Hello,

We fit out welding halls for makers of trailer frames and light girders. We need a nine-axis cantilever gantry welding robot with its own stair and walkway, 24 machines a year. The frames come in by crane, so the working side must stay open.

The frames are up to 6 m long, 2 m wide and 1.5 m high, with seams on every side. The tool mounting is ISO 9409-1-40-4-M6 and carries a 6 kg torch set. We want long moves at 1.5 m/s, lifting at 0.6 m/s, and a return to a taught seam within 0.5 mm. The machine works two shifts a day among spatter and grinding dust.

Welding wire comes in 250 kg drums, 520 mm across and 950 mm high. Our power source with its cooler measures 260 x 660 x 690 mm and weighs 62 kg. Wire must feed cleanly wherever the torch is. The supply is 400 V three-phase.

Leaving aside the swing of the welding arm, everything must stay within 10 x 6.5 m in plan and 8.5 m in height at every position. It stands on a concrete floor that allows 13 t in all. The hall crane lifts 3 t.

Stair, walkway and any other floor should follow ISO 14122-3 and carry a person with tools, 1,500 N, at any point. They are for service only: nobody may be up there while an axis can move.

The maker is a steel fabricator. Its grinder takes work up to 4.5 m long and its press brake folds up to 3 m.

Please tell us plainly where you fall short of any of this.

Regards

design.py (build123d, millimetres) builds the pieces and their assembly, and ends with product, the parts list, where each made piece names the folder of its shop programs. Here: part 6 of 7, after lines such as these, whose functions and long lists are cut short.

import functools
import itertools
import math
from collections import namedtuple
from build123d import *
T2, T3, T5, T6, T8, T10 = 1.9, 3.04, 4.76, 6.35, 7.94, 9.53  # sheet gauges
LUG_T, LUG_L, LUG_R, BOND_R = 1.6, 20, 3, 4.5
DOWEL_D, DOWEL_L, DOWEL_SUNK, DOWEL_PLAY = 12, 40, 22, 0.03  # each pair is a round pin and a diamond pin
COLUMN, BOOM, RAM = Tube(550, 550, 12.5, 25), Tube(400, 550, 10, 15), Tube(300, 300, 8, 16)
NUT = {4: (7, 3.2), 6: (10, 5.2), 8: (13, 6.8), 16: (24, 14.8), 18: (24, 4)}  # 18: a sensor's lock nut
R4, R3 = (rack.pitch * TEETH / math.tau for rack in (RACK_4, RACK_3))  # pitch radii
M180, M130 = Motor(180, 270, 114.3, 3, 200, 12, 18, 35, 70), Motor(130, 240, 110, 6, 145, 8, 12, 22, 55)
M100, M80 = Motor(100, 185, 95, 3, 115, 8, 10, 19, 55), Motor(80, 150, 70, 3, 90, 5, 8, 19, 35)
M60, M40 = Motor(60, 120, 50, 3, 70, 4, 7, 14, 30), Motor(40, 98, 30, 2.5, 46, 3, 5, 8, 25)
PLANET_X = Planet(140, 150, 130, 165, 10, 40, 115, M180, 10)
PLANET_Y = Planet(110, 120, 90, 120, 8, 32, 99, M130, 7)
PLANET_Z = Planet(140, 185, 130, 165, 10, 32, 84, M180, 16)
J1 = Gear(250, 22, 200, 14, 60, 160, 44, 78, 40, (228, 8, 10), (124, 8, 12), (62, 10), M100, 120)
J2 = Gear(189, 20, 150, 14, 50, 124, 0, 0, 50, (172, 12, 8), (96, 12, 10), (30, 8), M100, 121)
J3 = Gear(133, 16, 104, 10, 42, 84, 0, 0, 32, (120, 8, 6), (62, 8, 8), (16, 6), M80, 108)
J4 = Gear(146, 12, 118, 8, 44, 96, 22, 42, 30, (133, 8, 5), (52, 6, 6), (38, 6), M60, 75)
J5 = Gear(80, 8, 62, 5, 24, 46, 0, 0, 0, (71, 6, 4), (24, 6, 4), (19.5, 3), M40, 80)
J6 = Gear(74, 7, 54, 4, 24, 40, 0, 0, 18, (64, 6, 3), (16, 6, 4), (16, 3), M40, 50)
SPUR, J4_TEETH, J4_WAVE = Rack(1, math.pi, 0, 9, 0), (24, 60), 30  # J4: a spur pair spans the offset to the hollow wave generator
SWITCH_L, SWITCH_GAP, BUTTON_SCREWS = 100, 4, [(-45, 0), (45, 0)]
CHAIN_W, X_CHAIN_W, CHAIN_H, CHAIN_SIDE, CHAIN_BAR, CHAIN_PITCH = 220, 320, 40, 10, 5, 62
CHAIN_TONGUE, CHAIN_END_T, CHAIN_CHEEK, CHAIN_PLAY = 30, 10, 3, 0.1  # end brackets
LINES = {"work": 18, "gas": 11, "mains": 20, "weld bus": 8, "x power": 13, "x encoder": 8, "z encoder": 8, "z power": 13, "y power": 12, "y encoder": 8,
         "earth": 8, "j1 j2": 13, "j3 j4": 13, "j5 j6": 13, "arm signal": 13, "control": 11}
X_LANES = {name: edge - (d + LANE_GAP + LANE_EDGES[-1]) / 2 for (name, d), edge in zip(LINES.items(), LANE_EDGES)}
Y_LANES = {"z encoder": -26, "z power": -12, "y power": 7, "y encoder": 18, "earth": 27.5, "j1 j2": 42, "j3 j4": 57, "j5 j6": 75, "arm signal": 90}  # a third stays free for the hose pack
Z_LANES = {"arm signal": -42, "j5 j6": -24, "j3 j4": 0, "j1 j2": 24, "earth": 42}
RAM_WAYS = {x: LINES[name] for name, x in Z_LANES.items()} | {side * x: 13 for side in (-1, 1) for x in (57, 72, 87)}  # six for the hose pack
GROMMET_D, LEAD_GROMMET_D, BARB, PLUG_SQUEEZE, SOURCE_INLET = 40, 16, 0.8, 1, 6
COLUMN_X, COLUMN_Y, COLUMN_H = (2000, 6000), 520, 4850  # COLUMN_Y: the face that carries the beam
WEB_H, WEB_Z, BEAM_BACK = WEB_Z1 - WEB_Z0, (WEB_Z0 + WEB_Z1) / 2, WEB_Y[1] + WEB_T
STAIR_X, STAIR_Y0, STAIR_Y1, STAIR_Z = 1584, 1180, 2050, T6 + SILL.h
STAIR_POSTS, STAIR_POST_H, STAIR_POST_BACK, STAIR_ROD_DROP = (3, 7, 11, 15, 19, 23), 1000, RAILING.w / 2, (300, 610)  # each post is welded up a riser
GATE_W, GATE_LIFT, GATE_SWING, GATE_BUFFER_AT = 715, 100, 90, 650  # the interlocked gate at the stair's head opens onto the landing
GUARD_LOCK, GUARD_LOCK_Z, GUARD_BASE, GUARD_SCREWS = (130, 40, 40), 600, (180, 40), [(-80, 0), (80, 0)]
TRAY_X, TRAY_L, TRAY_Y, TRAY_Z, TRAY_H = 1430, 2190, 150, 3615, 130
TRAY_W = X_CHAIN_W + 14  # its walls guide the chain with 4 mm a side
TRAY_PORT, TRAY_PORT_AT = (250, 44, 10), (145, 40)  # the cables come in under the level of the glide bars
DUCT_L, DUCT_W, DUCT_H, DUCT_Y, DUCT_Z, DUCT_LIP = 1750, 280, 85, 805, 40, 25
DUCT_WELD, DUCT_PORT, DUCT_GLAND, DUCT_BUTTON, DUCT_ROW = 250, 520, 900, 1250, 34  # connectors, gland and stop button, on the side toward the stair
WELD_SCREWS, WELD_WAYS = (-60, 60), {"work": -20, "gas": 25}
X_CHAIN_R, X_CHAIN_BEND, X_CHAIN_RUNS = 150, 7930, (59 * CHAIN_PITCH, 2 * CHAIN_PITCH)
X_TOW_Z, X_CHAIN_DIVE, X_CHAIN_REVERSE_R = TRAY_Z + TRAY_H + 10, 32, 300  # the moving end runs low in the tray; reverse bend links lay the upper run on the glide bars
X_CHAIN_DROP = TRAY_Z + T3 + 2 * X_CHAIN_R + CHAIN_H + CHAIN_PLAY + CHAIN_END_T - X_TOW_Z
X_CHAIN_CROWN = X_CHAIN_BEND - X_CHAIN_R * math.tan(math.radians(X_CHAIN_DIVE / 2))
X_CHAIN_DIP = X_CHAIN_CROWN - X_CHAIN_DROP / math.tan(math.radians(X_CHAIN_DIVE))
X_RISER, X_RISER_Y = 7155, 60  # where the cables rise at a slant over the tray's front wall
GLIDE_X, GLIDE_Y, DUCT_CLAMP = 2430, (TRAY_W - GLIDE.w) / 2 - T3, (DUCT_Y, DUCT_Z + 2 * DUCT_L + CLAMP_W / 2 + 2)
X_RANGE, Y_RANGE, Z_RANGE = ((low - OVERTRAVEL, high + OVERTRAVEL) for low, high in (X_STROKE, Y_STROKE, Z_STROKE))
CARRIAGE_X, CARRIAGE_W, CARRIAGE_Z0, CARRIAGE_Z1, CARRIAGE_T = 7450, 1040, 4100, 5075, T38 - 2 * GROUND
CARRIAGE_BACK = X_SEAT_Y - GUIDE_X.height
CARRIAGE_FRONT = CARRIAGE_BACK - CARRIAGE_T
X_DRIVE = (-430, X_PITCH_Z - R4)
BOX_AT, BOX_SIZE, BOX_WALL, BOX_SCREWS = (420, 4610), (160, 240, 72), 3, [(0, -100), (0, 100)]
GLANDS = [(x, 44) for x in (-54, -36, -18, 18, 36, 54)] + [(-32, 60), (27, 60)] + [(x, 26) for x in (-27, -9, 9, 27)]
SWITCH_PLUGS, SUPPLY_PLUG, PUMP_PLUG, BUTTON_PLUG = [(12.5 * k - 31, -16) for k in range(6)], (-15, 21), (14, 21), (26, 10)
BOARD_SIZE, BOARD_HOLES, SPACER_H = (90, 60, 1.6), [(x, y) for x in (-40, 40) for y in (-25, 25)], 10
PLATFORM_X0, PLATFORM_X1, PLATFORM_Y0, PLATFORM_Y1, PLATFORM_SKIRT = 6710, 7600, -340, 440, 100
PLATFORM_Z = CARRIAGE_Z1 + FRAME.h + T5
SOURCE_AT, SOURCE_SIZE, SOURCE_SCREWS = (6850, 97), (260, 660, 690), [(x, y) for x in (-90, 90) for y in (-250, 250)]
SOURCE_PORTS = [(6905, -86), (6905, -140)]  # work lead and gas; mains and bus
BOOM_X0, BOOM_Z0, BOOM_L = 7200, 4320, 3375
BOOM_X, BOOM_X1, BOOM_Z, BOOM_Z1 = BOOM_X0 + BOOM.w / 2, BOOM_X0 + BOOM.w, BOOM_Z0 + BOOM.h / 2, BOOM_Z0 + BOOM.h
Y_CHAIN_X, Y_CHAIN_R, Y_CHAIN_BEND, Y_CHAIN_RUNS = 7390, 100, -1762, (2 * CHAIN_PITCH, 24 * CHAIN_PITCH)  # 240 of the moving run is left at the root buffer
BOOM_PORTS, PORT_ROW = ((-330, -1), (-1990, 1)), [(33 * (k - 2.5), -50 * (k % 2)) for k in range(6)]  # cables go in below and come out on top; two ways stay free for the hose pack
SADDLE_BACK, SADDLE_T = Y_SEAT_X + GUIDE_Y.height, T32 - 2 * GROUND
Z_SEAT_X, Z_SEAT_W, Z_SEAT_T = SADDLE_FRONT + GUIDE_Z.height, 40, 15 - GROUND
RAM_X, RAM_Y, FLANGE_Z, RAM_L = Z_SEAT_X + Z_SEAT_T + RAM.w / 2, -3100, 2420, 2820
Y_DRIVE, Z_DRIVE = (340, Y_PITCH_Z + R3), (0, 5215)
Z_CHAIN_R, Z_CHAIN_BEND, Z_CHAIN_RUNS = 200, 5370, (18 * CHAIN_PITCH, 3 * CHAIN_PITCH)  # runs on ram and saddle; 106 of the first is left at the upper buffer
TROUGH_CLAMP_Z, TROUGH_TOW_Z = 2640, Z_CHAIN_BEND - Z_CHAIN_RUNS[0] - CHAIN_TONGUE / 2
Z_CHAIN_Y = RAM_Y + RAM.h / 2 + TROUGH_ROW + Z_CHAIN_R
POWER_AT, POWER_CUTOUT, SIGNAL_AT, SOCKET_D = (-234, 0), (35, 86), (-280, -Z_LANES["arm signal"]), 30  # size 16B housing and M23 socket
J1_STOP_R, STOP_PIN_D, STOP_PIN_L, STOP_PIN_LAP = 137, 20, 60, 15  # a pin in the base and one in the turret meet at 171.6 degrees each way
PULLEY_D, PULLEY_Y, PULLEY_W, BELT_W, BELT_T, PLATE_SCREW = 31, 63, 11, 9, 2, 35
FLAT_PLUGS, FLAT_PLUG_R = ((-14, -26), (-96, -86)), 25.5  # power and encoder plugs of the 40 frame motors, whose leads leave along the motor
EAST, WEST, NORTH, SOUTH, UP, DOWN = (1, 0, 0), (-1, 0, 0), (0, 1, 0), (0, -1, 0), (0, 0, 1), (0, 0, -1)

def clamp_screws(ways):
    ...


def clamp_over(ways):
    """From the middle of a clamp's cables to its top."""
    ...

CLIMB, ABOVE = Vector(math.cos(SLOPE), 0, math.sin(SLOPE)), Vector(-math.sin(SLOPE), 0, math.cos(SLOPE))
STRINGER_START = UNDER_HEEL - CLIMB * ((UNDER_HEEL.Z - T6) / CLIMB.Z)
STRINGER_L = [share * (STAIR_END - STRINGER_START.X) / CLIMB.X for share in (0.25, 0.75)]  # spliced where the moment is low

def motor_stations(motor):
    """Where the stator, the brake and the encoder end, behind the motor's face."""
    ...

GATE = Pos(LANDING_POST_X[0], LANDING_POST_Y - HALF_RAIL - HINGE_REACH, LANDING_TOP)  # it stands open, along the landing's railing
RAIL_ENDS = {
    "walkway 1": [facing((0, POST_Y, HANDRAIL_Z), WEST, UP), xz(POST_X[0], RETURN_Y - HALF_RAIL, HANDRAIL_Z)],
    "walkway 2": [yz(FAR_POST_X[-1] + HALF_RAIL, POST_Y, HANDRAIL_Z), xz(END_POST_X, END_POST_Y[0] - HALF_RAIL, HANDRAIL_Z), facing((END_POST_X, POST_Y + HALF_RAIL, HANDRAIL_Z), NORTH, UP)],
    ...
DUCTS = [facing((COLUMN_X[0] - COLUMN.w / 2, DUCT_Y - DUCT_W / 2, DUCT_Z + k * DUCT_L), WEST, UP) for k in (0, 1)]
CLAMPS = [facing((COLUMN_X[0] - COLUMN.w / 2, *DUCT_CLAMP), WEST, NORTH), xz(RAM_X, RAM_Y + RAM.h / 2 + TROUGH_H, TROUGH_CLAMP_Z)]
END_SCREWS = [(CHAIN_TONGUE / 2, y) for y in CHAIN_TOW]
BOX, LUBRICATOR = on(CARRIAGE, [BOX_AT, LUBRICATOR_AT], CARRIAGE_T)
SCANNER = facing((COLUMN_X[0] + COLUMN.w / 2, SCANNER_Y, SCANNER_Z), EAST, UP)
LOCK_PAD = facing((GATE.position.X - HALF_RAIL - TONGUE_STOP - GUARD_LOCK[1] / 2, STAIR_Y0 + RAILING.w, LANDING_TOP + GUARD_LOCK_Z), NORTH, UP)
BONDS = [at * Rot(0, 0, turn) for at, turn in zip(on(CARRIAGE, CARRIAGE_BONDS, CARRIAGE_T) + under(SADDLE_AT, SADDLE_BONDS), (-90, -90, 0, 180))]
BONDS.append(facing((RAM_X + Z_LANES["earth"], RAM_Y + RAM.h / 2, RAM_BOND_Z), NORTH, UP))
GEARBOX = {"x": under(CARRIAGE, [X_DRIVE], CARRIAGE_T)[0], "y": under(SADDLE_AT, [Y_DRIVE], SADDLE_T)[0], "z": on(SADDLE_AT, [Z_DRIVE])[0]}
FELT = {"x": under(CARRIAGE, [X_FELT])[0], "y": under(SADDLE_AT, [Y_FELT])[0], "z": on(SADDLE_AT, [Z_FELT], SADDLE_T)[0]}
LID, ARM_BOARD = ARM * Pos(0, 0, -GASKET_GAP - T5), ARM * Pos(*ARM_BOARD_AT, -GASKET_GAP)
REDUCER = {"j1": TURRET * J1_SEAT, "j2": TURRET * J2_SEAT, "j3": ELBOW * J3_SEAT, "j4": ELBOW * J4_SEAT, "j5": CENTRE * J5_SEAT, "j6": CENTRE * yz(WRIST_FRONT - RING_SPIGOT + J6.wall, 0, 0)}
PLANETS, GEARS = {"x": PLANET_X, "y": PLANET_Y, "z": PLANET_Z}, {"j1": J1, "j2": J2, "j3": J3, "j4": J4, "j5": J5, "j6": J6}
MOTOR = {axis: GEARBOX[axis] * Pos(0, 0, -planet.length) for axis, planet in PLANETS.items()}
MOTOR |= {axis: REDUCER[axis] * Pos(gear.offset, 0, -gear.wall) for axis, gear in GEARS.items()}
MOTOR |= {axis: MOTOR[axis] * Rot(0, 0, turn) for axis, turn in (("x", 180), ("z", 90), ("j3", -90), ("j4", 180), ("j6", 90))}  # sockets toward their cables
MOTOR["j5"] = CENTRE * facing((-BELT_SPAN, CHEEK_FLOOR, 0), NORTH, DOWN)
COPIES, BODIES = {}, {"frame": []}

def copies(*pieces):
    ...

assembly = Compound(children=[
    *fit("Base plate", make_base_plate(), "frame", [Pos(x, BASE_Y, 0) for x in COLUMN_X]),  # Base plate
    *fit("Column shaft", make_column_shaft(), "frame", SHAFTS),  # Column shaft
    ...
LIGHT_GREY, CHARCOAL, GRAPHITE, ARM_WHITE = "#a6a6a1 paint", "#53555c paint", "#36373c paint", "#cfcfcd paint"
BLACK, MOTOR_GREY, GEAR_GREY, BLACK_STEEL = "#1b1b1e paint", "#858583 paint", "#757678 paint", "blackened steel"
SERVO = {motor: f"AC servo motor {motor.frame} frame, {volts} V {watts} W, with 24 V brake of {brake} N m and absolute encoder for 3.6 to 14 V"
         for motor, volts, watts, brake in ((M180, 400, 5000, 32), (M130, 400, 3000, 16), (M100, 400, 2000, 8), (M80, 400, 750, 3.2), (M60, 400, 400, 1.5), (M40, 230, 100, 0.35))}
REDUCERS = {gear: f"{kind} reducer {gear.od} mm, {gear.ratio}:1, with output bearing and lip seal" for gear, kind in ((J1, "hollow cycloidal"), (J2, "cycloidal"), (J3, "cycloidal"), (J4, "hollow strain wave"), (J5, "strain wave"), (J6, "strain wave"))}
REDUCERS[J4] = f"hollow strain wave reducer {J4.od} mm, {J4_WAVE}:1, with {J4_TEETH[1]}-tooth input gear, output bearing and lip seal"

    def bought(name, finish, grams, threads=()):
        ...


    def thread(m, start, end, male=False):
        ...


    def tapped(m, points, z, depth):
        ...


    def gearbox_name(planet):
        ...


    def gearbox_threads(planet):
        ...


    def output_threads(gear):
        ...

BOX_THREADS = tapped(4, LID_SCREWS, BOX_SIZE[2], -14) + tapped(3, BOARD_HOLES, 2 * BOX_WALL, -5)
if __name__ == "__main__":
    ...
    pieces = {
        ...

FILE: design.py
        "X pinion": bought("rack and pinion set X, module 4, hardened and ground, 20 teeth", "steel", 1300),
        "X gearbox": bought(gearbox_name(PLANET_X), BLACK, 14000, gearbox_threads(PLANET_X)),
        "X gearbox output": bought(gearbox_name(PLANET_X), "steel", 3900),
        "X gearbox input": bought(gearbox_name(PLANET_X), "steel", 600),
        "X felt pinion": bought("lubricating felt pinion X on its hollow axle", "#c9b98f plastic", 90),
        "X felt axle": bought("lubricating felt pinion X on its hollow axle", "steel", 130, [thread(12, (0, 0, 0), (0, 0, -18), True)]),
        "Y rack": bought("rack and pinion set Y, module 3, hardened and ground, 20 teeth", BLACK_STEEL, 16500),
        "Y pinion": bought("rack and pinion set Y, module 3, hardened and ground, 20 teeth", "steel", 520),
        "Y gearbox": bought(gearbox_name(PLANET_Y), BLACK, 7000, gearbox_threads(PLANET_Y)),
        "Y gearbox output": bought(gearbox_name(PLANET_Y), "steel", 2200),
        "Y gearbox input": bought(gearbox_name(PLANET_Y), "steel", 280),
        "Y felt pinion": bought("lubricating felt pinion Y on its hollow axle", "#c9b98f plastic", 40),
        "Y felt axle": bought("lubricating felt pinion Y on its hollow axle", "steel", 130, [thread(12, (0, 0, 0), (0, 0, -18), True)]),
        "Z rack": bought("rack and pinion set Z, module 3, hardened and ground, 20 teeth", BLACK_STEEL, 13300),
        "Z pinion": bought("rack and pinion set Z, module 3, hardened and ground, 20 teeth", "steel", 520),
        "Z gearbox": bought(gearbox_name(PLANET_Z), BLACK, 16000, gearbox_threads(PLANET_Z)),
        "Z gearbox output": bought(gearbox_name(PLANET_Z), "steel", 5600),
        "Z gearbox input": bought(gearbox_name(PLANET_Z), "steel", 600),
        "Z felt pinion": bought("lubricating felt pinion Z on its hollow axle", "#c9b98f plastic", 40),
        "Z felt axle": bought("lubricating felt pinion Z on its hollow axle", "steel", 130, [thread(12, (0, 0, 0), (0, 0, -18), True)]),
        "Motor 180 stator": bought(SERVO[M180], BLACK, 13500),
        "Motor 180 rotor": bought(SERVO[M180], "steel", 6500),
        "Motor 180 brake": bought(SERVO[M180], BLACK, 4200),
        "Motor 180 encoder": bought(SERVO[M180], BLACK, 700),
        "Motor 130 stator": bought(SERVO[M130], BLACK, 6800),
        "Motor 130 rotor": bought(SERVO[M130], "steel", 2900),
        "Motor 130 brake": bought(SERVO[M130], BLACK, 2100),
        "Motor 130 encoder": bought(SERVO[M130], BLACK, 400),
        "Motor 100 stator": bought(SERVO[M100], MOTOR_GREY, 3600),
        "Motor 100 rotor": bought(SERVO[M100], "steel", 1500),
        "Motor 100 brake": bought(SERVO[M100], MOTOR_GREY, 1100),
        "Motor 100 encoder": bought(SERVO[M100], MOTOR_GREY, 250),
        "Motor 80 stator": bought(SERVO[M80], MOTOR_GREY, 1700),
        "Motor 80 rotor": bought(SERVO[M80], "steel", 750),
        "Motor 80 brake": bought(SERVO[M80], MOTOR_GREY, 550),
        "Motor 80 encoder": bought(SERVO[M80], MOTOR_GREY, 120),
        "Motor 60 stator": bought(SERVO[M60], MOTOR_GREY, 900),
        "Motor 60 rotor": bought(SERVO[M60], "steel", 380),
        "Motor 60 brake": bought(SERVO[M60], MOTOR_GREY, 330),
        "Motor 60 encoder": bought(SERVO[M60], MOTOR_GREY, 80),
        "Motor 40 stator": bought(SERVO[M40], MOTOR_GREY, 380),
        "Motor 40 rotor": bought(SERVO[M40], "steel", 120),
        "Motor 40 brake": bought(SERVO[M40], MOTOR_GREY, 150),
        "Motor 40 encoder": bought(SERVO[M40], MOTOR_GREY, 40),
        "Limit switch": bought("inductive proximity sensor M18, range 8 mm, 24 V 15 mA, normally closed", "steel", 90, [thread(18, (0, 0, 0), (0, 0, SWITCH_L - 10), True)]),
        "Lock nut": bought("lock nut M18 x 1", "steel", 8, tapped(18, [(0, 0)], 0, NUT[18][1])),
        "Junction box": bought("aluminium enclosure 160 x 240 x 72 with membrane glands", CHARCOAL, 1100, BOX_THREADS),
        "Junction lid": bought("enclosure lid 160 x 240 with gasket", CHARCOAL, 310),
        "Spacer": bought("hexagon spacer M3 x 10, male and female", "brass", 2, [thread(3, (0, 0, 0), (0, 0, -3), True), *tapped(3, [(0, 0)], SPACER_H, -7)]),
        "Lubricator": bought("automatic lubricator 24 V 7 W, 400 cm3, four outlets", BLACK, 1100),
        "Wire drum": bought("drum of welding wire, 250 kg", "#aaaaa6 paint", 262000),
        "Drum hood": bought("pay-off hood for a 520 mm wire drum", "#b0b0ad plastic", 1900),
        "Power source": bought("MIG/MAG power source with cooler, 400 V 25 A", "#3c3d42 paint", 62000, tapped(8, SOURCE_SCREWS, 0, 20)),
        "Dowel": {"bought": f"ISO2338 {DOWEL_D}x{DOWEL_L}"},
        "Diamond pin": bought(f"hardened dowel pin {DOWEL_D} r6 x {DOWEL_L} with diamond head, ground", "steel", 30),
        "Stop pin": bought(f"hardened dowel pin ISO 8734 {STOP_PIN_D} m6 x {STOP_PIN_L}", "steel", 145),
        "Eye nut": {"bought": "ISO4032 M16"},
        "Grease distributor": bought("progressive grease distributor, six outlets", "zinc steel", 480),
        "Stair scanner": bought("safety laser scanner 24 V 4 W, two safe outputs", BLACK, 450),
        "Hinge pin half": bought("weld-on flag hinge 100 x 80, greased pin 12", CHARCOAL, 230) | {"material": "mild steel S235"},
        "Hinge socket half": bought("weld-on flag hinge 100 x 80, greased pin 12", CHARCOAL, 155) | {"material": "mild steel S235"},
        "Gate buffer": bought("rubber buffer 16 x 25 with M5 stud", "black rubber", 10, [thread(5, (0, 0, 0), (0, 0, -10), True)]),
        "Guard lock": bought("guard locking safety switch ISO 14119, 24 V 6 W, 2000 N, two safe outputs, with door stop, escape release and lock-out key", BLACK, 450),
        "Lock tongue": bought("coded tongue for the guard lock", "steel", 70),
        "Weld connector": bought("bulkhead connector with insulated welding socket 500 A and gas coupling", BLACK, 380),
        "Duct grommet": bought(f"push-in cable grommet {LEAD_GROMMET_D}", "black rubber", 1) | {"material": "rubber EPDM"},
        "Tray grommet": bought("push-in oblong cable grommet 250 x 44", "black rubber", 15) | {"material": "rubber EPDM"},
        "Hole plug": bought("blanking plug 8.5", "grey rubber", 0.4) | {"material": "rubber NBR"},
        "Harness grip": bought("slit cable grommet 44 for strain relief, 16 ways", "black rubber", 26) | {"material": "rubber NBR"},
        "Axle bush": bought("push-in polyamide cable bush 16", "#1c1c1f plastic", 1.7) | {"material": "PA6"},
        "Shoulder sleeve": bought("flexible spatter-proof cable conduit 32, cut to 415", "grey rubber", 105) | {"material": "TPU"},
        "Elbow sleeve": bought("flexible spatter-proof cable conduit 32, cut to 395", "grey rubber", 100) | {"material": "TPU"},
        "Sleeve clamp": bought("polyamide conduit clamp 32 on a riser block", "#b4b4b2 plastic", 110),
        "Wrist coupler": bought("two keyed in-line connectors 250 V 4 A in a holder", "#1c1c1f plastic", 25),
        "J4 pinion": bought(f"spur pinion module {SPUR.module}, {J4_TEETH[0]} teeth, hardened, keyed bore 14", "steel", 28),
        "Grommet": bought("push-in cable grommet 40", "black rubber", 5) | {"material": "rubber EPDM"},
        "Deck grommet": bought("push-in cable grommet 40, short", "black rubber", 3) | {"material": "rubber EPDM"},
        "Hatch knob": bought("aluminium knob 40 with M8 stud", "aluminium", 150, [thread(8, (0, 0, 0), (0, 0, -15), True)]),
        "Knob nut": {"bought": "ISO4032 M8"},
        "Eye bolt": bought("eye bolt M16, grade 8, form of DIN 580, rated 1 t across the shank", "zinc steel", 280, [thread(16, (0, 0, 0), (0, 0, -27), True)]),
        "X chain": bought(f"polyamide energy chain 300 wide, radius {X_CHAIN_R}, gliding, with three reverse bend links, fixed end bracket and strain relief comb", "#1c1c1f plastic", 16800),
        "Y chain": bought(f"polyamide energy chain 200 wide, radius {Y_CHAIN_R}, with fixed end bracket and strain relief comb", "#1c1c1f plastic", 5600),
        "Z chain": bought(f"polyamide energy chain 200 wide, radius {Z_CHAIN_R}, with one end bracket and strain relief comb", "#1c1c1f plastic", 5700),
        "X chain end": bought("moving end bracket 300 with strain relief comb and threaded bushes", "#1c1c1f plastic", 280, tapped(6, END_SCREWS, 0, CHAIN_END_T)),
        "Y chain end": bought("moving end bracket 200 with strain relief comb and threaded bushes", "#1c1c1f plastic", 200, tapped(6, END_SCREWS, 0, CHAIN_END_T)),
        "Z chain end": bought("end bracket 200 with strain relief comb", "#1c1c1f plastic", 190),
        "Chain nut": {"bought": "ISO4032 M6"},
        "Duct cable clamp": bought("polyamide cable clamp for strain relief, 16 ways", "#1c1c1f plastic", 290),
        "Ram cable clamp": bought("polyamide cable clamp for strain relief, 11 ways, with threaded plate", "#1c1c1f plastic", 150, tapped(6, clamp_screws(RAM_WAYS), 0, 2 * clamp_over(RAM_WAYS))),
        "Earth lug": bought("earth ring lug M6 with toothed lock washer", "copper", 3),
        "Bonding lug": bought("earth ring lug M6 for 16 mm2 with toothed lock washer", "copper", 7),
        "Arm socket": bought("circular signal connector, 26 poles, keyed, sealed flange socket with plug", "steel", 160),
        "Power socket": bought("heavy-duty connector size 16B, 40 poles and earth, 500 V 16 A, keyed, sealed, with hood", "grey paint", 520),

        "Cap grommet": bought("push-in cable grommet 40, for 3 mm sheet", "grey rubber", 3) | {"material": "rubber EPDM"},
        "Throat plug": bought("blanking plug 66", "grey rubber", 16) | {"material": "rubber NBR"},
        "Pulley": bought("timing pulley HTD 5M, 20 teeth, keyed bore 8", "aluminium", 21, [thread(4, (-PULLEY_D / 2, 0, PULLEY_W / 2), (-M40.shaft / 2, 0, PULLEY_W / 2))]),
        "Set screw": {"bought": "ISO4026 M4x8"},
        "Belt": bought("timing belt HTD 480-5M-9", "black rubber", 17) | {"material": "rubber CR"},
        "Bearing inner ring": {"bought": "BEARING 6805"},
        "Bearing outer ring": {"bought": "BEARING 6805"},
        "J1 case": bought(REDUCERS[J1], GEAR_GREY, 9590),
        "J1 output": bought(REDUCERS[J1], "steel", 5600, output_threads(J1)),
        "J1 input": bought(REDUCERS[J1], "steel", 160),
        "J2 case": bought(REDUCERS[J2], GEAR_GREY, 5490),
        "J2 output": bought(REDUCERS[J2], "steel", 3650, output_threads(J2)),
        "J2 input": bought(REDUCERS[J2], "steel", 160),
        "J3 case": bought(REDUCERS[J3], GEAR_GREY, 2245),
        "J3 output": bought(REDUCERS[J3], "steel", 1450, output_threads(J3)),
        "J3 input": bought(REDUCERS[J3], "steel", 105),
        "J4 case": bought(REDUCERS[J4], GEAR_GREY, 1500),
        "J4 output": bought(REDUCERS[J4], "steel", 1050, output_threads(J4)),
        "J4 input": bought(REDUCERS[J4], "steel", 70),
        "J5 case": bought(REDUCERS[J5], GEAR_GREY, 400),
        "J5 output": bought(REDUCERS[J5], "steel", 250, output_threads(J5)),
        "J5 input": bought(REDUCERS[J5], "steel", 30),
        "J6 case": bought(REDUCERS[J6], GEAR_GREY, 345),
        "J6 output": bought(REDUCERS[J6], "steel", 110, output_threads(J6)),
        "J6 input": bought(REDUCERS[J6], "steel", 35),
    }
    pieces |= {"Zone switch": bought("inductive safety sensor M18, range 8 mm, 24 V 15 mA, normally closed", "steel", 90, pieces["Limit switch"]["threads"]), "Zone nut": pieces["Lock nut"]}

    # ------------------------------------------------------------ order of assembly; all welds are MAG fillet and butt welds
    # Screws are tightened by torque wrench, with medium thread locker, which is not listed as a join
    # Rails and racks are set with a dial gauge in the play of their holes: the racks to 0.1 backlash, the limit switches to their gap.
    # The walkway and the catwalk are for service at standstill: the scanner at the stair stops the drives for whoever goes up, and they run only with the gate locked.
    joins = []

    @functools.cache
    def bounds(name):
        return COPIES[name][2].bounding_box(optimal=False)

    def touching(a, b):
        near = all(low - 0.5 < high for p, q in ((a, b), (b, a)) for low, high in zip(bounds(p).min, bounds(q).max))
        return near and COPIES[a][2].distance(COPIES[b][2]) < 0.5

    def put(way, travel, *pieces):
        return {"put": [piece for piece in pieces if piece[0] == "@"] + copies(*pieces), "from": tuple(way), "travel": travel}

    def each(way, travel, *pieces):
        return [put(way, travel, name) for name in copies(*pieces)]

    def half(k, *pieces):
        """The copies that belong to the first or the second of two equal weldments."""
        return [name for piece in pieces for name in copies(piece)[k * len(copies(piece)) // 2:][:len(copies(piece)) // 2]]

    def axis_of(place, sign=1):
        return tuple(round(sign * v, 6) + 0.0 for v in place.z_axis.direction)

    def led(path, *pieces):
        return {"put": put(UP, 0, *pieces)["put"], "path": [tuple(move) for move in path]}

    def driven(*pieces, then=(), least=0):
        """Screws, nuts and studs go in along their own axes; then leads on to the open."""
        ways = {}
        for name in copies(*pieces):
            place, shape, _ = COPIES[name]
            ways.setdefault((name.rpartition("-")[0], axis_of(place), max(round(shape.bounding_box().size.Z) + 10, least)), []).append(name)
        return [led([Vector(way) * travel, *then], *names) if then else put(way, travel, *names) for (_, way, travel), names in ways.items()]

    def rail_screws(axis, along):
        """The blocks are pushed along the rail to free the screws under them."""
        blocks, screws = copies(f"{axis} block"), copies(f"{axis} rail screw")
        covered = [screw for screw in screws if any((COPIES[screw][0].position - COPIES[name][0].position).length < 90 for name in blocks)]
        return driven(*[screw for screw in screws if screw not in covered]) + [step | {"aside": {name: tuple(Vector(along) * 200) for name in blocks}} for step in driven(*covered)]

    def group(name, *steps):
        return {"group": name, "steps": [one for step in steps for one in (step if isinstance(step, list) else [step])]}

    def weldment(name, *steps, unwelded=()):
        """A group in which each piece is welded to those before it that it touches."""
        whole = group(name, *steps)
        names = [copy for step in whole["steps"] for copy in step["put"]]
        for k, late in enumerate(names):
            joins.extend([late, early, "weld"] for early in names[:k] if (late, early) not in unwelded and touching(late, early))
        return whole

    def caps(railing):
        owners = [name for name, ends in RAIL_ENDS.items() for _ in ends]
        return driven(*[cap for cap, owner in zip(copies("Handrail cap"), owners) if owner == railing])

    def motor_parts(frame, copy=1):
        return [f"Motor {frame} {part}-{copy}" for part in ("stator", "rotor", "brake", "encoder")]

    MOTORS = {"x": motor_parts(180), "y": motor_parts(130), "z": motor_parts(180, 2), "j1": motor_parts(100), "j2": motor_parts(100, 2),
              "j3": motor_parts(80), "j4": motor_parts(60), "j5": motor_parts(40), "j6": motor_parts(40, 2)}

    def motor_steps(axis):
        return [put(axis_of(MOTOR[axis], -1), 150, *MOTORS[axis]), *driven(f"{axis.upper()} motor screw")]

    def drive_steps(axis):
        a, out = axis.upper(), axis_of(GEARBOX[axis])
        return [put(axis_of(GEARBOX[axis], -1), 150, f"{a} gearbox", f"{a} gearbox output", f"{a} gearbox input"), *driven(f"{a} gearbox screw"),
                put(out, 60, f"{a} pinion"), put(out, 60, f"{a} felt axle", f"{a} felt pinion"), *motor_steps(axis)]

    def reducer(axis, sign=1):
        return put(axis_of(REDUCER[axis], sign), 100, *[f"{axis.upper()} {part}" for part in ("case", "output", "input")])

    def column(k):
        # The flare's front meets the shaft edge on; that seam is welded too, but not listed
        low, *high = half(k, "Diaphragm")
        return weldment(f"column {k + 1}", put(UP, 50, *half(k, "Column shaft")), put(DOWN, 700, low), each(UP, 700, *high), put(DOWN, 100, *half(k, "Base plate")),
                        put(UP, 50, *half(k, "Column cap")), each(SOUTH, 700, *half(k, "Flare side", "Flare front", "Column head", "Beam ledge")), unwelded=[tuple(half(k, "Flare front", "Column shaft"))])

    def module(k):
        # The top chord closes the box, so the ribs only bear on it.
        start, end = half(k, "Beam flange")
        return weldment(f"module {k + 1}", each(UP, 700, *half(k, "Bottom chord", "Back web", "Beam rib", "Front web", "Top chord")), put(SOUTH, 100, *half(k, "X lower seat", "X upper seat")),
                        put(NORTH, 100, *half(k, "Beam pad")), put(WEST, 100, start), put(EAST, 100, end), unwelded=[(*half(k, "Top chord"), rib) for rib in half(k, "Beam rib")])

    def walkway(k, posts, *railing):
        return weldment(f"walkway {k + 1}", put(UP, 50, *half(k, "Walkway stringer")[:1]), put(UP, 50, *half(k, "Walkway joist")), put(UP, 50, *half(k, "Walkway stringer")[1:]),
                        put(DOWN, 50, *half(k, "Walkway knee")), each(UP, 50, *half(k, "Deck plate")), put(DOWN, 300, *half(k, "Post pad")), put(UP, 50, *posts),
                        each(UP, 50, *half(k, "Long toe board", "End toe board")), put(WEST, 4100, *half(k, "Front rod")), put(UP, 50, *half(k, "Front handrail")), *railing, caps(f"walkway {k + 1}"),
                        unwelded=[("Front handrail-1", "Walkway post-1")])  # the return handrail lies on that post

    NOSES = [(post, f"Step-{k + 1}") for post, k in zip(copies("First post", "Stair post"), (0, 0) + 2 * STAIR_POSTS)]  # a post only touches the nose of the step above
    OVER_ANCHORS = [(0, 0, 60), (-400, 0, 0)]
    order = group(
        "machine",
        column(0), put(UP, 100, "@column 1"), column(1), put(UP, 100, "@column 2"), driven("Column anchor", "Jack screw"),
        module(0), put(SOUTH, 700, "@module 1"), driven(*half(0, "Head screw"), "Dowel-1", "Diamond pin-1"),
        module(1), led([(30, 0, 0), (0, -700, 0)], "@module 2"), driven(*half(1, "Head screw")),
        driven(*copies("Joint screw")[:3], *copies("Joint nut")[:3], then=[(0, -200, 0)], least=30), driven(*copies("Joint screw")[3:], *copies("Joint nut")[3:], then=[(0, 700, 0)], least=30),
        weldment("landing", put(UP, 50, "Landing plate"), put(DOWN, 50, "Landing joist"), put(DOWN, 50, "Landing trimmer"), put(DOWN, 50, "Landing bracket"), put(SOUTH, 50, "Bracket foot"), put(UP, 50, "Landing post"), each(UP, 50, "Landing toe board", "Landing end toe board"),
                 put(WEST, 1700, "Landing rod"), put(SOUTH, 1000, "Landing end rod"), put(WEST, 1700, "Landing return rod"), each(UP, 50, "Landing handrail", "Landing end handrail", "Landing return"), caps("landing"), put(WEST, 50, "Button pad-1")),
        weldment("gate", put(UP, 50, "Gate rail"), put(DOWN, 50, "Gate stile"), put(EAST, 800, "Gate rod"), caps("gate"), put(WEST, 50, "Hinge pin half", "Hinge socket half"),
                 unwelded=list(zip(copies("Hinge socket half"), copies("Hinge pin half")))),
        group("gate leaf", put(UP, 50, "@gate"), driven("Gate buffer")), group("gated landing", put(UP, 50, "@landing"), led([(0, -100, 0), (0, 0, 1200)], "@gate leaf")),
        put(NORTH, 800, "@gated landing"), driven("Bracket screw", "Stop button-2", *half(0, "Button screw")),
        walkway(0, copies("Walkway post")[:10], put(UP, 50, "Short toe board"), put(WEST, 4100, "Long rod"), put(WEST, 50, "Return rod"), each(UP, 50, "Long handrail", "Return handrail")),
        put(UP, 1400, "@walkway 1"),
        walkway(1, copies("Walkway post")[10:], put(WEST, 2500, "Short rod"), put(SOUTH, 1100, "End rod"), put(UP, 50, "Short handrail", "End handrail")),
        put(UP, 1400, "@walkway 2"), driven("Joist screw"),
        weldment("stair", put(UP, 50, "Stair foot"), put(UP, 100, "Stair sill", "Lower stringer"), put(CLIMB, 100, "Upper stringer"), put(EAST, 50, "Stair head"), each(ABOVE, 300, "Step"),
                 put(UP, 300, "First post", "Stair post"), each(UP, 100, "Stair handrail"), each(SOUTH, 50, *half(0, "Stair rod")), each(NORTH, 50, *half(1, "Stair rod")), caps("stair"), put(NORTH, 50, "Lock pad"), unwelded=NOSES),
        driven("Stair scanner", "Scanner screw"), put(NORTH, 1000, "@stair"), driven("Stair screw", "Stair anchor", "Guard lock", "Lock tongue", "Guard screw"),
        weldment("tray", each(UP, 150, "Entry tray", "Tray"), put(UP, 150, "Glide bar"), put(UP, 150, "Glide ramp"), put(DOWN, 50, "Tray arm"), put(NORTH, 50, "Tray foot")),
        group("filled tray", put(UP, 50, "@tray"), put(UP, 200, "X chain"), driven(*half(0, "Chain screw"), "Chain nut", "Tray grommet")),
        put(SOUTH, 700, "@filled tray"), driven("Tray screw"),
        group("duct foot", put(UP, 50, "Lower duct"), put(NORTH, 50, "Base connector", "Weld connector", "Stop button-1"), driven("Fitting screw", "Duct grommet")),
        led(OVER_ANCHORS, "@duct foot"), put(WEST, 300, "Upper duct", "Cable fan", "Duct cable clamp"), driven("Duct screw", "Duct clamp screw", "Earth lug-1", "Earth screw-1"), led(OVER_ANCHORS, "Duct lid-1"), put(WEST, 300, "Duct lid-2"), driven("Lid screw"),
        put(SOUTH, 200, "X rail", "X rack", "X zone cam"), driven("X rail screw", "X rack screw", "Cam screw"), each(EAST, 1100, "X block"),
        weldment("carriage plate", put(UP, 50, "Carriage plate"), put(NORTH, 50, "X striker")), weldment("tow arm", put(UP, 50, "X tow arm"), put(NORTH, 450, "X tow rib")),
        group("carriage", put(UP, 50, "@carriage plate"), driven("Dowel-2", "Diamond pin-2"), drive_steps("x"), driven("Limit switch-1", "Limit switch-2", "Lock nut-1", "Lock nut-2", "Zone switch-1", "Zone nut-1"),
              driven("Grease distributor-1", *copies("Distributor screw")[:2], *copies("Bonding lug")[:2], *copies("Bonding screw")[:2]), put(NORTH, 50, "@tow arm"), driven("X tow screw")),
        put(SOUTH, 600, "@carriage"), driven("X block screw"), put(WEST, 200, "X chain end"), driven(*copies("Chain end screw")[:2]),
        weldment("near stop", put(UP, 50, "X stop plate-1"), put(EAST, 50, "Stop post-1")), put(WEST, 200, "@near stop"),
        weldment("far stop", put(UP, 50, "X stop plate-2"), put(WEST, 50, "Stop post-2")), group("far buffer", put(UP, 50, "@far stop"), driven("Buffer-2")), put(EAST, 250, "@far buffer"),
        driven("Stop screw"), driven(*half(0, "Stop nut"), then=[(150, 0, 0), (0, -200, 0)]), driven(*half(1, "Stop nut"), "Buffer-1"),
        put(SOUTH, 100, "Junction box", "Lubricator"), driven("Box screw", *half(0, "Spacer")), put(SOUTH, 100, "Sensor board"), driven(*half(0, "Board screw")),
        put(SOUTH, 50, "Junction lid"), driven("Box lid screw"),
        weldment("boom steel", put(UP, 50, "Boom tube"), put(EAST, 50, "Y lower seat", "Y upper seat"), put(NORTH, 50, "Root flange"), put(SOUTH, 50, "Boom tip"), put(UP, 200, "Haunch"),
                 put(WEST, 100, "Root rib"), put(DOWN, 150, "Catwalk pad"), put(EAST, 150, *half(1, "Stop post"), "Y zone cam")),
        group("hatch", put(UP, 50, "Boom hatch"), driven("Hatch knob", "Knob nut")),
        group("boom", put(UP, 50, "@boom steel"), put(EAST, 150, "Y rail", "Y block"), put(EAST, 150, "Y rack"), rail_screws("Y", NORTH), driven("Y rack screw", "Buffer-3", "Buffer-4", "Eye bolt-1", "Eye bolt-2", "Eye nut", "Grommet"),
              put(SOUTH, 50, "@hatch"), driven("Hatch screw"), put(UP, 200, "Y chain"), driven(*half(1, "Chain screw"))),
        put(SOUTH, 500, "@boom"), driven(*half(0, "Root screw"), then=[(0, -600, 0), (-500, 0, 0)]), driven(*half(1, "Root screw"), then=[(0, -100, 0), (500, 0, 0)]),
        weldment("catwalk", each(UP, 50, "Catwalk plate"), put(DOWN, 50, "Catwalk bearer"), put(DOWN, 50, "Catwalk short edge", "Catwalk long edge"), put(UP, 50, "Catwalk post"),
                 each(UP, 50, "Catwalk toe board", "Catwalk end toe board"), put(SOUTH, 3300, "Catwalk rod"), put(EAST, 700, "Catwalk end rod"), each(UP, 50, "Catwalk handrail", "Catwalk end rail"), caps("catwalk"), put(NORTH, 50, "Button pad-2")),
        put(WEST, 1200, "@catwalk"), driven("Catwalk screw", "Stop button-3", *half(1, "Button screw")),
        weldment("ram steel", put(UP, 50, "Ram tube"), put(WEST, 50, "Z rail seat", "Z rack seat"), put(WEST, 50, "Switch cam", "Z zone cam"), put(DOWN, 50, "Ram flange"), put(UP, 50, "Ram cap"), each(NORTH, 100, "Ram trough", "Clamp bridge")),
        weldment("saddle steel", put(UP, 50, "Saddle plate"), put(WEST, 50, "Y striker"), put(EAST, 100, "Z stop"), each(EAST, 100, "Chain outrigger", "Chain crossbar"), put(DOWN, 900, "Cable stirrup")),
        group("saddle", put(UP, 50, "@saddle steel"), driven("Buffer-5", "Buffer-6"), drive_steps("y"), drive_steps("z"), driven(*copies("Limit switch")[2:], *copies("Lock nut")[2:], *copies("Zone switch")[1:], *copies("Zone nut")[1:]),
              driven("Eye bolt-3", *copies("Grease distributor")[1:], *copies("Distributor screw")[2:], *copies("Bonding lug")[2:4], *copies("Bonding screw")[2:4]), put(SOUTH, 300, "Y tow arm"), driven("Y tow screw")),
        group("Z axis", put(UP, 50, "@ram steel"), put(WEST, 100, "Z rail", "Z block"), put(WEST, 100, "Z rack"), rail_screws("Z", DOWN), driven("Z rack screw"), put(WEST, 600, "@saddle"), put(WEST, 600, "Z block screw")),
        put(EAST, 900, "@Z axis"), driven("Y block screw", "Dowel-3", "Diamond pin-3", "Bonding lug-5", "Bonding screw-5"), put(SOUTH, 300, "Y chain end"), put(UP, 300, "Z chain end"), driven(*copies("Chain end screw")[2:]),
        put(UP, 1300, "Z chain"), driven("Z chain screw"), put(DOWN, 60, "Ram cable clamp"), driven("Ram clamp screw"),
        weldment("platform", put(UP, 50, "Platform foot"), put(UP, 50, "Platform joist"), put(DOWN, 150, "Platform knee"), put(UP, 150, "Platform deck"), put(UP, 50, "Drum holder")),
        put(UP, 1000, "@platform"), driven("Platform screw", least=520), driven("Deck grommet"),
        put(UP, 900, "Power source"), driven("Source screw"), each(UP, 900, "Wire drum", "Drum hood"),
        group("base lid", put(UP, 50, "Base lid"), put(UP, 50, "Arm socket", "Power socket"), driven("Socket screw", "Earth lug-7", "Earth screw-7", *half(1, "Spacer")), put(DOWN, 50, "Encoder board"), driven(*half(1, "Board screw"))),
        group("turret", put(UP, 50, "Turret"), put(UP, 70, "Stop pin-2"), put(DOWN, 420, "Harness grip"), reducer("j1"), driven("J1 case screw"), reducer("j2"), driven("J2 case screw", "Earth lug-4", "Earth screw-4"), motor_steps("j1"), motor_steps("j2"), driven("Sleeve clamp", "Sleeve screw")),
        group("roll motor", put(UP, 50, *MOTORS["j4"]), put(SOUTH, 40, "J4 pinion")),
        group("elbow", put(UP, 50, "Elbow"), reducer("j3"), driven("J3 case screw", "Cable tube"), reducer("j4"), driven("J4 case screw", "Earth lug-6", "Earth screw-6"), motor_steps("j3"), put(NORTH, 150, "@roll motor"), driven("J4 motor screw"),
              put(NORTH, 300, "Roll motor cover"), driven("Roll cover screw")),
        group("wrist drive", put(UP, 50, "Wrist ring"), motor_steps("j6")),
        group("belt drive", put(UP, 50, "Belt motor plate"), motor_steps("j5")),
        group("arm", put(UP, 50, "Arm base"), put(DOWN, 100, "Stop pin-1"), put(DOWN, 100, "@turret"), driven("J1 output screw", "Earth lug-2", "Earth screw-2"), put(UP, 50, "Lid gasket"), put(UP, 50, "@base lid"), driven("Base lid screw"),
              put(EAST, 150, "Upper arm"), put(EAST, 100, "Shoulder ring"), driven("J2 output screw"), driven("Earth lug-5", "Earth screw-5", then=[(100, 0, 0)]), put(WEST, 300, "@elbow"), put(EAST, 100, "Elbow ring"), driven("J3 output screw"),
              put(EAST, 50, "Shoulder cap", "Elbow cap"), driven("Cap screw", "Cap grommet", "Hole plug"), {"put": copies("Shoulder sleeve", "Elbow sleeve"), "in_place": "threaded"},
              put(SOUTH, 50, "Forearm"), put(SOUTH, 520, "J4 output screw"), put(SOUTH, 200, "Throat plug"), put(SOUTH, 150, "Wrist"),
              reducer("j5", -1), driven("J5 case screw"), put(EAST, 120, "J5 output screw"), put(SOUTH, 130, "@wrist drive"), reducer("j6"), driven("J6 case screw"), put(SOUTH, 30, "Tool flange"), driven("J6 output screw"),
              # The J6 motor's short leads are drawn out through the bearing's seat before bearing and axle go over them.
              put(EAST, 50, "Bearing inner ring", "Bearing outer ring"), put(EAST, 50, "Stub axle"), driven("Axle bush", "Axle screw", "Earth lug-3", "Earth screw-3", "Wrist coupler", "Coupler screw"),
              put(WEST, 130, "@belt drive"), driven("Tension screw"), put(WEST, 30, "Pulley-1"), driven("Set screw-1"), each(WEST, 30, "Belt", "Pulley-2"), driven("Set screw-2"),
              put(WEST, 50, "Forearm cover-1"), put(EAST, 50, "Forearm cover-2"), driven("Cover screw")),
        put(DOWN, 100, "@arm"), driven(*half(0, "Foot screw"), then=[(0, 600, 0)]), driven(*half(1, "Foot screw"), then=[(0, -1000, 0)]),
    )["steps"]

    # The cables are pulled in as each lid, cap and clamp goes on
    joins += [[f"{a} pinion-1", f"{a} gearbox output-1", "press"] for a in "XYZ"] + [["J4 pinion-1", "Motor 60 rotor-1", "press"]]  # keyed and shrunk on
    joins += [["Throat plug-1", "Forearm-1", "press"], ["Axle bush-1", "Stub axle-1", "press"], ["Harness grip-1", "Turret-1", "press"], ["Cable tube-1", "Elbow-1", "press"]]
    joins += [["Bearing outer ring-1", "Wrist-1", "press"], ["Stop pin-1", "Arm base-1", "press"], ["Stop pin-2", "Turret-1", "press"]]
    joins += [[f"{pin}-{k + 1}", seat, "press"] for k, seat in enumerate(("Beam flange-2", "Carriage plate-1", "Ram flange-1")) for pin in ("Dowel", "Diamond pin")]
    joins += [[plug, "Upper arm-1", "press"] for plug in copies("Hole plug")]
    joins += [["Shoulder sleeve-1", "Sleeve clamp-1", "clamp"], ["Elbow sleeve-1", "Roll motor cover-1", "press"]]
    joins += [["Duct grommet-1", "Lower duct-1", "snap"], ["Tray grommet-1", "Entry tray-1", "snap"]]
    joins += [[grommet, "Boom tube-1", "snap"] for grommet in copies("Grommet")] + [[grommet, "Platform deck-1", "snap"] for grommet in copies("Deck grommet")]
    joins += [["Cap grommet-1", "Shoulder cap-1", "snap"], ["Cap grommet-2", "Elbow cap-1", "snap"]]
    joins += [[pin, "Landing post-1", "weld"] for pin in copies("Hinge pin half")]
    joins += [["Wire drum-1", "Platform deck-1", "rests"], ["Drum hood-1", "Wire drum-1", "rests"]]

    # ------------------------------------------------------------ axes, gearing and drives
    def hinge(name, on_body, moves, place, sign=1, **more):
        return {"name": name, "type": "hinge", "on": on_body, "moves": moves, "at": tuple(place.position), "axis": axis_of(place, sign), **more}

    # The slides range from buffer to buffer; the controller keeps them to their strokes, and keeps the folded arm off the ram.
    joints = [
        {"name": "x", "type": "slide", "on": "frame", "moves": "carriage", "at": (CARRIAGE_X, CARRIAGE_BACK, WEB_Z), "axis": EAST, "range": X_RANGE},
        {"name": "y", "type": "slide", "on": "carriage", "moves": "saddle", "at": (SADDLE_BACK, RAM_Y, BOOM_Z), "axis": NORTH, "range": Y_RANGE},
        {"name": "z", "type": "slide", "on": "saddle", "moves": "ram", "at": (Z_SEAT_X, RAM_Y, BOOM_Z1), "axis": UP, "range": Z_RANGE},
        hinge("j1", "ram", "turret", REDUCER["j1"], range=(-170, 170)),
        hinge("j2", "turret", "upper arm", REDUCER["j2"], range=(-155, 90)),
        hinge("j3", "upper arm", "elbow", REDUCER["j3"], range=(-86, 169)),
        hinge("j4", "elbow", "forearm", REDUCER["j4"], range=(-155, 155)),
        hinge("j5", "forearm", "wrist", REDUCER["j5"], range=(-137, 134)),
        hinge("j6", "wrist", "flange", REDUCER["j6"], range=(-220, 220)),
        hinge("j4 input", "elbow", "j4 input", REDUCER["j4"]),
        hinge("j4 rotor", "elbow", "j4 rotor", MOTOR["j4"]),
        hinge("j5 input", "forearm", "j5 input", REDUCER["j5"]),
        hinge("gate", "frame", "gate", GATE, range=(-GATE_SWING, 0), holds_by="hand"),
    ]
    couples = [{"follows": "j4 input", "drive": "j4", "ratio": -J4_WAVE, "between": ["J4 input-1", "J4 output-1"], "unit": True},
               {"follows": "j4 rotor", "drive": "j4 input", "ratio": -J4_TEETH[1] / J4_TEETH[0], "between": ["J4 pinion-1", "J4 input-1"]},
               {"follows": "j5 input", "drive": "j5", "ratio": -J5.ratio, "between": ["J5 input-1", "J5 output-1"], "unit": True},
               {"follows": "j5 rotor", "drive": "j5 input", "between": ["Pulley-1", "Pulley-2"], "belt": "Belt-1"}]
    for axis, carrier, radius, sign in (("x", "carriage", R4, -1), ("y", "saddle", R3, 1), ("z", "saddle", R3, 1)):
        a, rolling = axis.upper(), sign * math.degrees(1 / radius)
        joints += [hinge(f"{axis} {part}", carrier, f"{axis} {part}", place[axis]) for part, place in (("pinion", GEARBOX), ("rotor", MOTOR), ("felt", FELT))]
        couples += [{"follows": f"{axis} pinion", "drive": axis, "ratio": rolling, "between": [f"{a} pinion-1", f"{a} rack-1"]},
                    {"follows": f"{axis} felt", "drive": axis, "ratio": rolling, "between": [f"{a} felt pinion-1", f"{a} rack-1"]},
                    {"follows": f"{axis} rotor", "drive": f"{axis} pinion", "ratio": PLANETS[axis].ratio, "between": [f"{a} gearbox input-1", f"{a} gearbox output-1"], "unit": True}]
    for axis, carrier, sign in (("j1", "turret", 1), ("j2", "turret", 1), ("j3", "elbow", -1), ("j6", "wrist", -1)):
        joints.append(hinge(f"{axis} rotor", carrier, f"{axis} rotor", MOTOR[axis]))
        couples.append({"follows": f"{axis} rotor", "drive": axis, "ratio": sign * GEARS[axis].ratio, "between": [f"{axis.upper()} input-1", f"{axis.upper()} output-1"], "unit": True})
    joints.append(hinge("j5 rotor", "forearm", "j5 rotor", MOTOR["j5"], -1))

    # Rated: the motor's torque x ratio x efficiency (0.88 through gearbox and rack, 0.8 cycloidal, 0.75 strain wave); the gearing limits the peak.
    drives = [{"joint": axis, "by": MOTORS[axis][:2], "rated": rated, "peak": peak, "speed": speed, "brake": True} for axis, rated, peak, speed in (
        ("x", 3300, 9000, 1700), ("y", 1850, 5000, 1700), ("z", 7000, 15000, 700),
        ("j1", 610, 1200, 240), ("j2", 615, 1600, 240), ("j3", 205, 560, 260), ("j4", 70, 137, 400), ("j5", 19, 43, 400), ("j6", 12, 23, 700))]

    # ------------------------------------------------------------ cable ways
    def way(body, *points, frame=Location(), radius=0):
        """Corners of a cable's run on one body."""
        return [(body, (frame * Pos(*point)).position, radius) for point in points]

    def strand(run, offset):
        """One strand of a bundle: it keeps its place beside the others through every corner."""
        ways = [(b[1] - a[1]).normalized() for a, b in zip(run, run[1:])]
        beside = []
        for (body, point, radius), before, after in zip(run, ways[:1] + ways, ways + ways[-1:]):
            mitre = (before + after).normalized()
            inward = offset.dot(after) / max(before.cross(after).length, 0.1) if radius else 0
            beside.append((body, point + offset - before * (offset.dot(mitre) / before.dot(mitre)), radius - inward))
            offset -= mitre * (2 * offset.dot(mitre))
        return beside

    def cable(d, run):
        """Rounds each corner of the run, to 3.6 diameters at least."""
        ways = [(b[1] - a[1]).normalized() for a, b in zip(run, run[1:])]
        through = [(*run[0][:2], ways[0])]
        for (body, point, radius), before, after in zip(run[1:], ways, ways[1:]):
            half_turn, r = math.radians(before.get_angle(after)) / 2, max(radius, 3.6 * d)
            if r * half_turn < 1:
                through.append((body, point, before))
                continue
            crest = point + (after - before).normalized() * (r / math.cos(half_turn) - r)
            through += [(body, point - before * (r * math.tan(half_turn)), before), (body, crest, (before + after).normalized()), (body, point + after * (r * math.tan(half_turn)), after)]
        through.append((*run[-1][:2], ways[-1]))
        return {"d": d, "finish": "grey rubber" if d < 8 else "black rubber", "through": [[body, [round(v, 2) for v in at], [round(v, 4) for v in along]] for body, at, along in through]}

    def socket(axis, lead, body, *approach):
        """The end of a run at a motor's power (0) or encoder (1) socket; the approach counts from the socket's face."""
        motor = (PLANETS | GEARS)[axis].motor
        back, brake, _ = motor_stations(motor)
        face = (0, 0.55 * motor.frame, brake - motor.frame / 10) if lead else (0, 0.62 * motor.frame, back + 2 + motor.frame / 8)
        if motor == M40:
            face = (0, FLAT_PLUG_R - 2.7, FLAT_PLUGS[lead][1])
        return way(body, *approach, frame=MOTOR[axis] * Pos(*face))

    def at_bond(k, body):
        return way(body, (LUG_L + 40, 0, 14), (LUG_L, 0, BOND_R + 0.2), frame=BONDS[k])

    def to_carriage(name):
        """From its connector up the duct, through the tray's wall and the X chain, to under the carriage."""
        v = X_LANES[name]
        x, y, z = COLUMN_X[0] - COLUMN.w / 2 - DUCT_ROW, DUCT_Y + v, DUCT_Z + (DUCT_WELD + WELD_WAYS[name] if name in WELD_WAYS else DUCT_PORT + v)
        entry, level_in = TRAY_X + TRAY_PORT_AT[0] - 0.9 * v, TRAY_Z + TRAY_PORT_AT[1] - 8
        lane, floor, towed = TRAY_Y + TRAY_W / 2 - v, X_CHAIN_TOP - 2 * X_CHAIN_R, X_CHAIN_TOP - X_CHAIN_DROP
        return (way("frame", (x, DUCT_Y + DUCT_W / 2 - 12, z), (x, DUCT_Y - 25 + 0.8 * v, z), (x, y, DUCT_CLAMP[1] - 100))
                + way("frame", (x, y, level_in + 0.9 * (v + 120)), radius=90 + v / 2)
                + way("frame", (entry, TRAY_Y + TRAY_W + 35, level_in), (entry, lane, level_in)) + way("frame", (TRAY_X + 450, lane, floor), radius=1000)
                + way("carriage", (X_CHAIN_BEND + X_CHAIN_R, lane, floor), (X_CHAIN_BEND + X_CHAIN_R, lane, X_CHAIN_TOP), (X_CHAIN_CROWN, lane, X_CHAIN_TOP), radius=X_CHAIN_R - 1)
                + way("carriage", (X_CHAIN_DIP, lane, towed), radius=X_CHAIN_REVERSE_R) + way("carriage", (X_RISER + v, lane, towed), radius=60 - v / 5)
                + way("carriage", (X_RISER + v, X_RISER_Y, X_CHAIN_TOP), (X_RISER + v, CARRIAGE_BACK + T8, X_CHAIN_TOP)))

    def to_saddle(run, u, lift=0):
        """On through the boom and the Y chain; u is the lane, and thin leads lie lifted on the thick ones."""
        dy = min(PORT_ROW, key=lambda port: abs(port[0] - u))[1]
        x, (y_in, y_out), r, top = Y_CHAIN_X + u, (y + dy - (lift or 2 + 2 * side) for y, side in BOOM_PORTS), Y_CHAIN_R - lift, Y_CHAIN_TOP - lift
        return (run + way("carriage", (x, y_in, run[-1][1].Z), (x, y_in, BOOM_Z0 + 90 + lift), (x, y_out, BOOM_Z0 + 20 + lift), (x, y_out, top - 2 * r))
                + way("carriage", (x, Y_CHAIN_BEND + r, top - 2 * r), (x, Y_CHAIN_BEND + r, top), radius=r - 1) + way("saddle", (x, Y_CHAIN_END, top)))

    def round_saddle(run, y):
        """From the Y chain back along the saddle, clear of the platform's side, as far as y from the ram's axis."""
        x, _, z = run[-1][1]
        out = Y_CHAIN_X + CHAIN_W / 2 - x
        return run + way("saddle", (x, Y_CHAIN_END - 35 - out, z), (PLATFORM_X1 + 5 + out, Y_CHAIN_END - 35 - out, z), (PLATFORM_X1 + 5 + out, RAM_Y + y, z))

    def onward(run, x=None, y=None, z=None):
        """The run with one more corner, which keeps the coordinates that are not named."""
        body, at, _ = run[-1]
        return run + way(body, [old if new is None else new for old, new in zip(at, (x, y, z))])

    def from_box(k, plug, drop):
        x, z = GLANDS[k]
        return way("carriage", (*plug, BOARD_TOP), (*plug, max(z, 36)), (x, -85, z), (x, -drop, z), frame=BOX)

    X_CHAIN_TOP, Y_CHAIN_TOP = TRAY_Z + T3 + CHAIN_H / 2 + 2 * X_CHAIN_R, BOOM_Z1 + CHAIN_H / 2 + 2 * Y_CHAIN_R
    Y_CHAIN_END, THIN_LIFT, BOARD_TOP = Y_CHAIN_BEND - Y_CHAIN_RUNS[1] - CHAIN_TONGUE, 9, 2 * BOX_WALL + SPACER_H + BOARD_SIZE[2]

    # Electrics. The cabinet with the nine drives and the safety controller stands apart; all its cores end at the base connector on the column's duct.
    # Rails:  400 V three-phase, 25 A, from a 32 A breaker and two contactors -> power source, cable 4 x 10 mm2 (20 mm), good for 40 A in the duct
    #         fused drive outputs, each with earth and screen                 -> motors, as below
    #         24 V brake supply, 8 A, one relay output for each axis          -> brakes, on two cores of each motor's power cable
    #         24 V control supply, 1 A, fused on the sensor board             -> nine switches and the lubricator, control cable 16 x 0.5 mm2 (11 mm)
    #         24 V safety supply, 1 A, from the safety controller             -> stop buttons (4 mm), the stair's scanner (5 mm) and the gate's lock, 8 x 0.25 mm2 (5 mm)
    #         12 V from each drive, 0.2 A, and 3.6 V from the encoder board's cell, behind a resistor and a diode -> encoders
    # Drive X  5 kW,   12 A, peak 36 A: power and brake 4 x 2.5 + 2 x 1 mm2 (13 mm), encoder (8 mm); X chain
    # Drive Y  3 kW,    7 A, peak 21 A: power and brake 4 x 1.5 + 2 x 1 mm2 (12 mm), encoder (8 mm); X and Y chains
    # Drive Z  5 kW,   12 A, peak 36 A: power and brake (13 mm), encoder (8 mm); X and Y chains
    # Drives J1 to J6: three screened power cables 12 x 1 mm2 (13 mm), each with six phase, four brake and two earth cores for two axes, and one signal
    # cable of 12 pairs 0.25 mm2 (13 mm), through all three chains to the arm's two sockets. From there:
    #   J1, J2  2 kW, 4.6 A, peak 14 A: power and brake 6 x 1 mm2 (8 mm), encoder (4 mm); through the hollow J1
    #   J3    750 W, 1.8 A, peak 5.4 A: power and brake 6 x 0.75 mm2 (7 mm), encoder (4 mm); on through both sleeves and the upper arm
    #   J4    400 W, 1 A, peak 3 A:     power and brake 6 x 0.5 mm2 (6 mm), encoder (4 mm); likewise, into the roll motor's cover
    #   J5, J6  100 W at 230 V, 0.9 A, peak 2.7 A: power and brake 6 x 0.25 mm2 (5 mm), encoder (3 mm); on through the tube in the hollow J4, those of J6 by the wrist coupler and the stub axle
    # Welding: the controller starts and sets the arc over the weld bus (8 mm). Work lead 70 mm2 (18 mm) and gas hose (11 mm) run from the weld connector to the power source.
    # Earth: 16 mm2 (8 mm) through the chains to lugs on carriage, saddle and ram; 2.5 mm2 (3.6 mm) inside the arm and its sleeves to the lid and each casting;
    #        the column by a lead of its own, each motor by a core of its power cable, and the wrist through its motor's bare face.
    # Limit and zone switches: 3-core leads (4 mm) to the sensor board, and by the control cable, which ends there in one keyed plug, to nine inputs of the safety controller.
    #        At the edge of each zone that checks the axis's count against the cam; it brakes the axis if the count is wrong, or the speed above a ramp that ends at 250 mm/s.
    # Stop buttons on column, landing and catwalk, two channels in series, and the scanner, which latches until it is reset at the cabinet: the safety controller
    #        brakes all axes, takes the drives to safe torque off, drops the brakes and opens the power source's contactors.
    # Guard lock: its two outputs hold the same stop unless the gate is shut and locked. A spring locks it; the safety controller feeds its solenoid only once all axes stand.
    #        Whoever goes through takes its key along, and without the key it can't lock.
    cables, BOX_DROP = [], BOX_AT[1] - X_CHAIN_TOP

    for name, port, dy in (("work", 0, 7), ("gas", 0, -9), ("mains", 1, 5), ("weld bus", 1, -11)):
        x, y = SOURCE_PORTS[port]
        cables.append(cable(LINES[name], onward(onward(onward(to_carriage(name), y=y + dy), x=x), z=PLATFORM_Z + SOURCE_INLET)))
    end = from_box(6, SUPPLY_PLUG, BOX_DROP)[::-1]
    cables.append(cable(LINES["control"], onward(to_carriage("control"), y=end[0][1].Y) + end))
    for lead, kind in enumerate(("power", "encoder")):
        end, x = socket("x", lead, "carriage", (0, 110 + 25 * lead, 0), (0, 0, 0)), CARRIAGE_X + X_DRIVE[0] + 60 + 22 * lead
        cables.append(cable(LINES[f"x {kind}"], to_carriage(f"x {kind}") + way("carriage", (x, CARRIAGE_FRONT - 85, CARRIAGE_Z0 - 50), (x, CARRIAGE_FRONT - 85, end[0][1].Z)) + end))
        name, end = f"y {kind}", socket("y", lead, "saddle", (0, 8, 0), (0, 0, 0))
        cables.append(cable(LINES[name], onward(round_saddle(to_saddle(to_carriage(name), Y_LANES[name]), Y_DRIVE[0] + 12 * lead), x=end[0][1].X) + end))
        name, end = f"z {kind}", socket("z", lead, "saddle", (0, 125, 0), (0, 0, 0))
        cables.append(cable(LINES[name], onward(to_saddle(to_carriage(name), Y_LANES[name]), y=end[0][1].Y) + end))

    def to_ram(run, name):
        """From the saddle's edge through the Z chain, down the trough and through its clamp."""
        x, up, down, crown = RAM_X + Z_LANES[name], Z_CHAIN_Y + Z_CHAIN_R, Z_CHAIN_Y - Z_CHAIN_R, Z_CHAIN_BEND + Z_CHAIN_R
        clamped = CLAMPS[1].position.Y - clamp_over(RAM_WAYS)
        return (onward(onward(run, x=x), y=up) + way("ram", (x, up, crown), (x, down, crown), radius=Z_CHAIN_R - 1)
                + way("ram", (x, down, TROUGH_CLAMP_Z + 400), (x, clamped, TROUGH_CLAMP_Z + 40), (x, clamped, TROUGH_CLAMP_Z - 40)))

    for k, name in enumerate(("j1 j2", "j3 j4", "j5 j6", "arm signal")):
        at, top = (SIGNAL_AT, 34) if name == "arm signal" else ((POWER_AT[0], -Z_LANES[name]), 76)
        run = to_ram(round_saddle(to_saddle(to_carriage(name), Y_LANES[name]), 435 + 14 * k), name)
        cables.append(cable(LINES[name], run + way("ram", (*at, -top - 25), (*at, -top), frame=LID)))
    for run in (onward(to_carriage("earth"), *tuple(at_bond(0, "carriage")[0][1])[:2]) + at_bond(0, "carriage"),
                round_saddle(to_saddle(onward(at_bond(1, "carriage")[::-1], z=CARRIAGE_Z0 - 60), Y_LANES["earth"]), -130) + at_bond(2, "saddle"),
                to_ram(at_bond(3, "saddle")[::-1] + way("saddle", *[(SADDLE_BACK - 42, RAM_Y + y, Y_CHAIN_TOP) for y in (340, 420)]), "earth") + at_bond(4, "ram")):
        cables.append(cable(LINES["earth"], run) | {"finish": "green and yellow rubber"})

    def into_duct(s, lift=0):
        """Through the duct's gland to the base connector."""
        return way("frame", *[(along + lift, DUCT_W - y, DUCT_ROW + s) for along, y in ((DUCT_GLAND, -160), (DUCT_GLAND, 35 + lift), (DUCT_PORT + 140, 35 + lift), (DUCT_PORT + 140, 12))], frame=DUCTS[0])

    def down_stringer(below, lift=0):
        return way("frame", *[STRINGER_START + CLIMB * s + (0, STAIR_Y0 - 12, lift) for s in (sum(STRINGER_L) - below, 1300)])

    cables.append(cable(4, way("frame", *[(s, DUCT_W - y, DUCT_ROW + 7) for s, y in ((DUCT_BUTTON, 0), (DUCT_BUTTON, 35), (DUCT_PORT + 140, 35), (DUCT_PORT + 140, 12))], frame=DUCTS[0])))
    run = onward(onward(way("frame", (0, -40, 30), frame=SCANNER), y=COLUMN_Y + COLUMN.h + 15), z=DUCT_Z + DUCT_GLAND)
    cables.append(cable(5, run + into_duct(-3)))
    run = way("frame", *[(-GUARD_LOCK[0] / 2 - drop, 0, out) for drop, out in ((0, T10 + 28), (50, T10 + 28), (120, 4))], frame=LOCK_PAD)
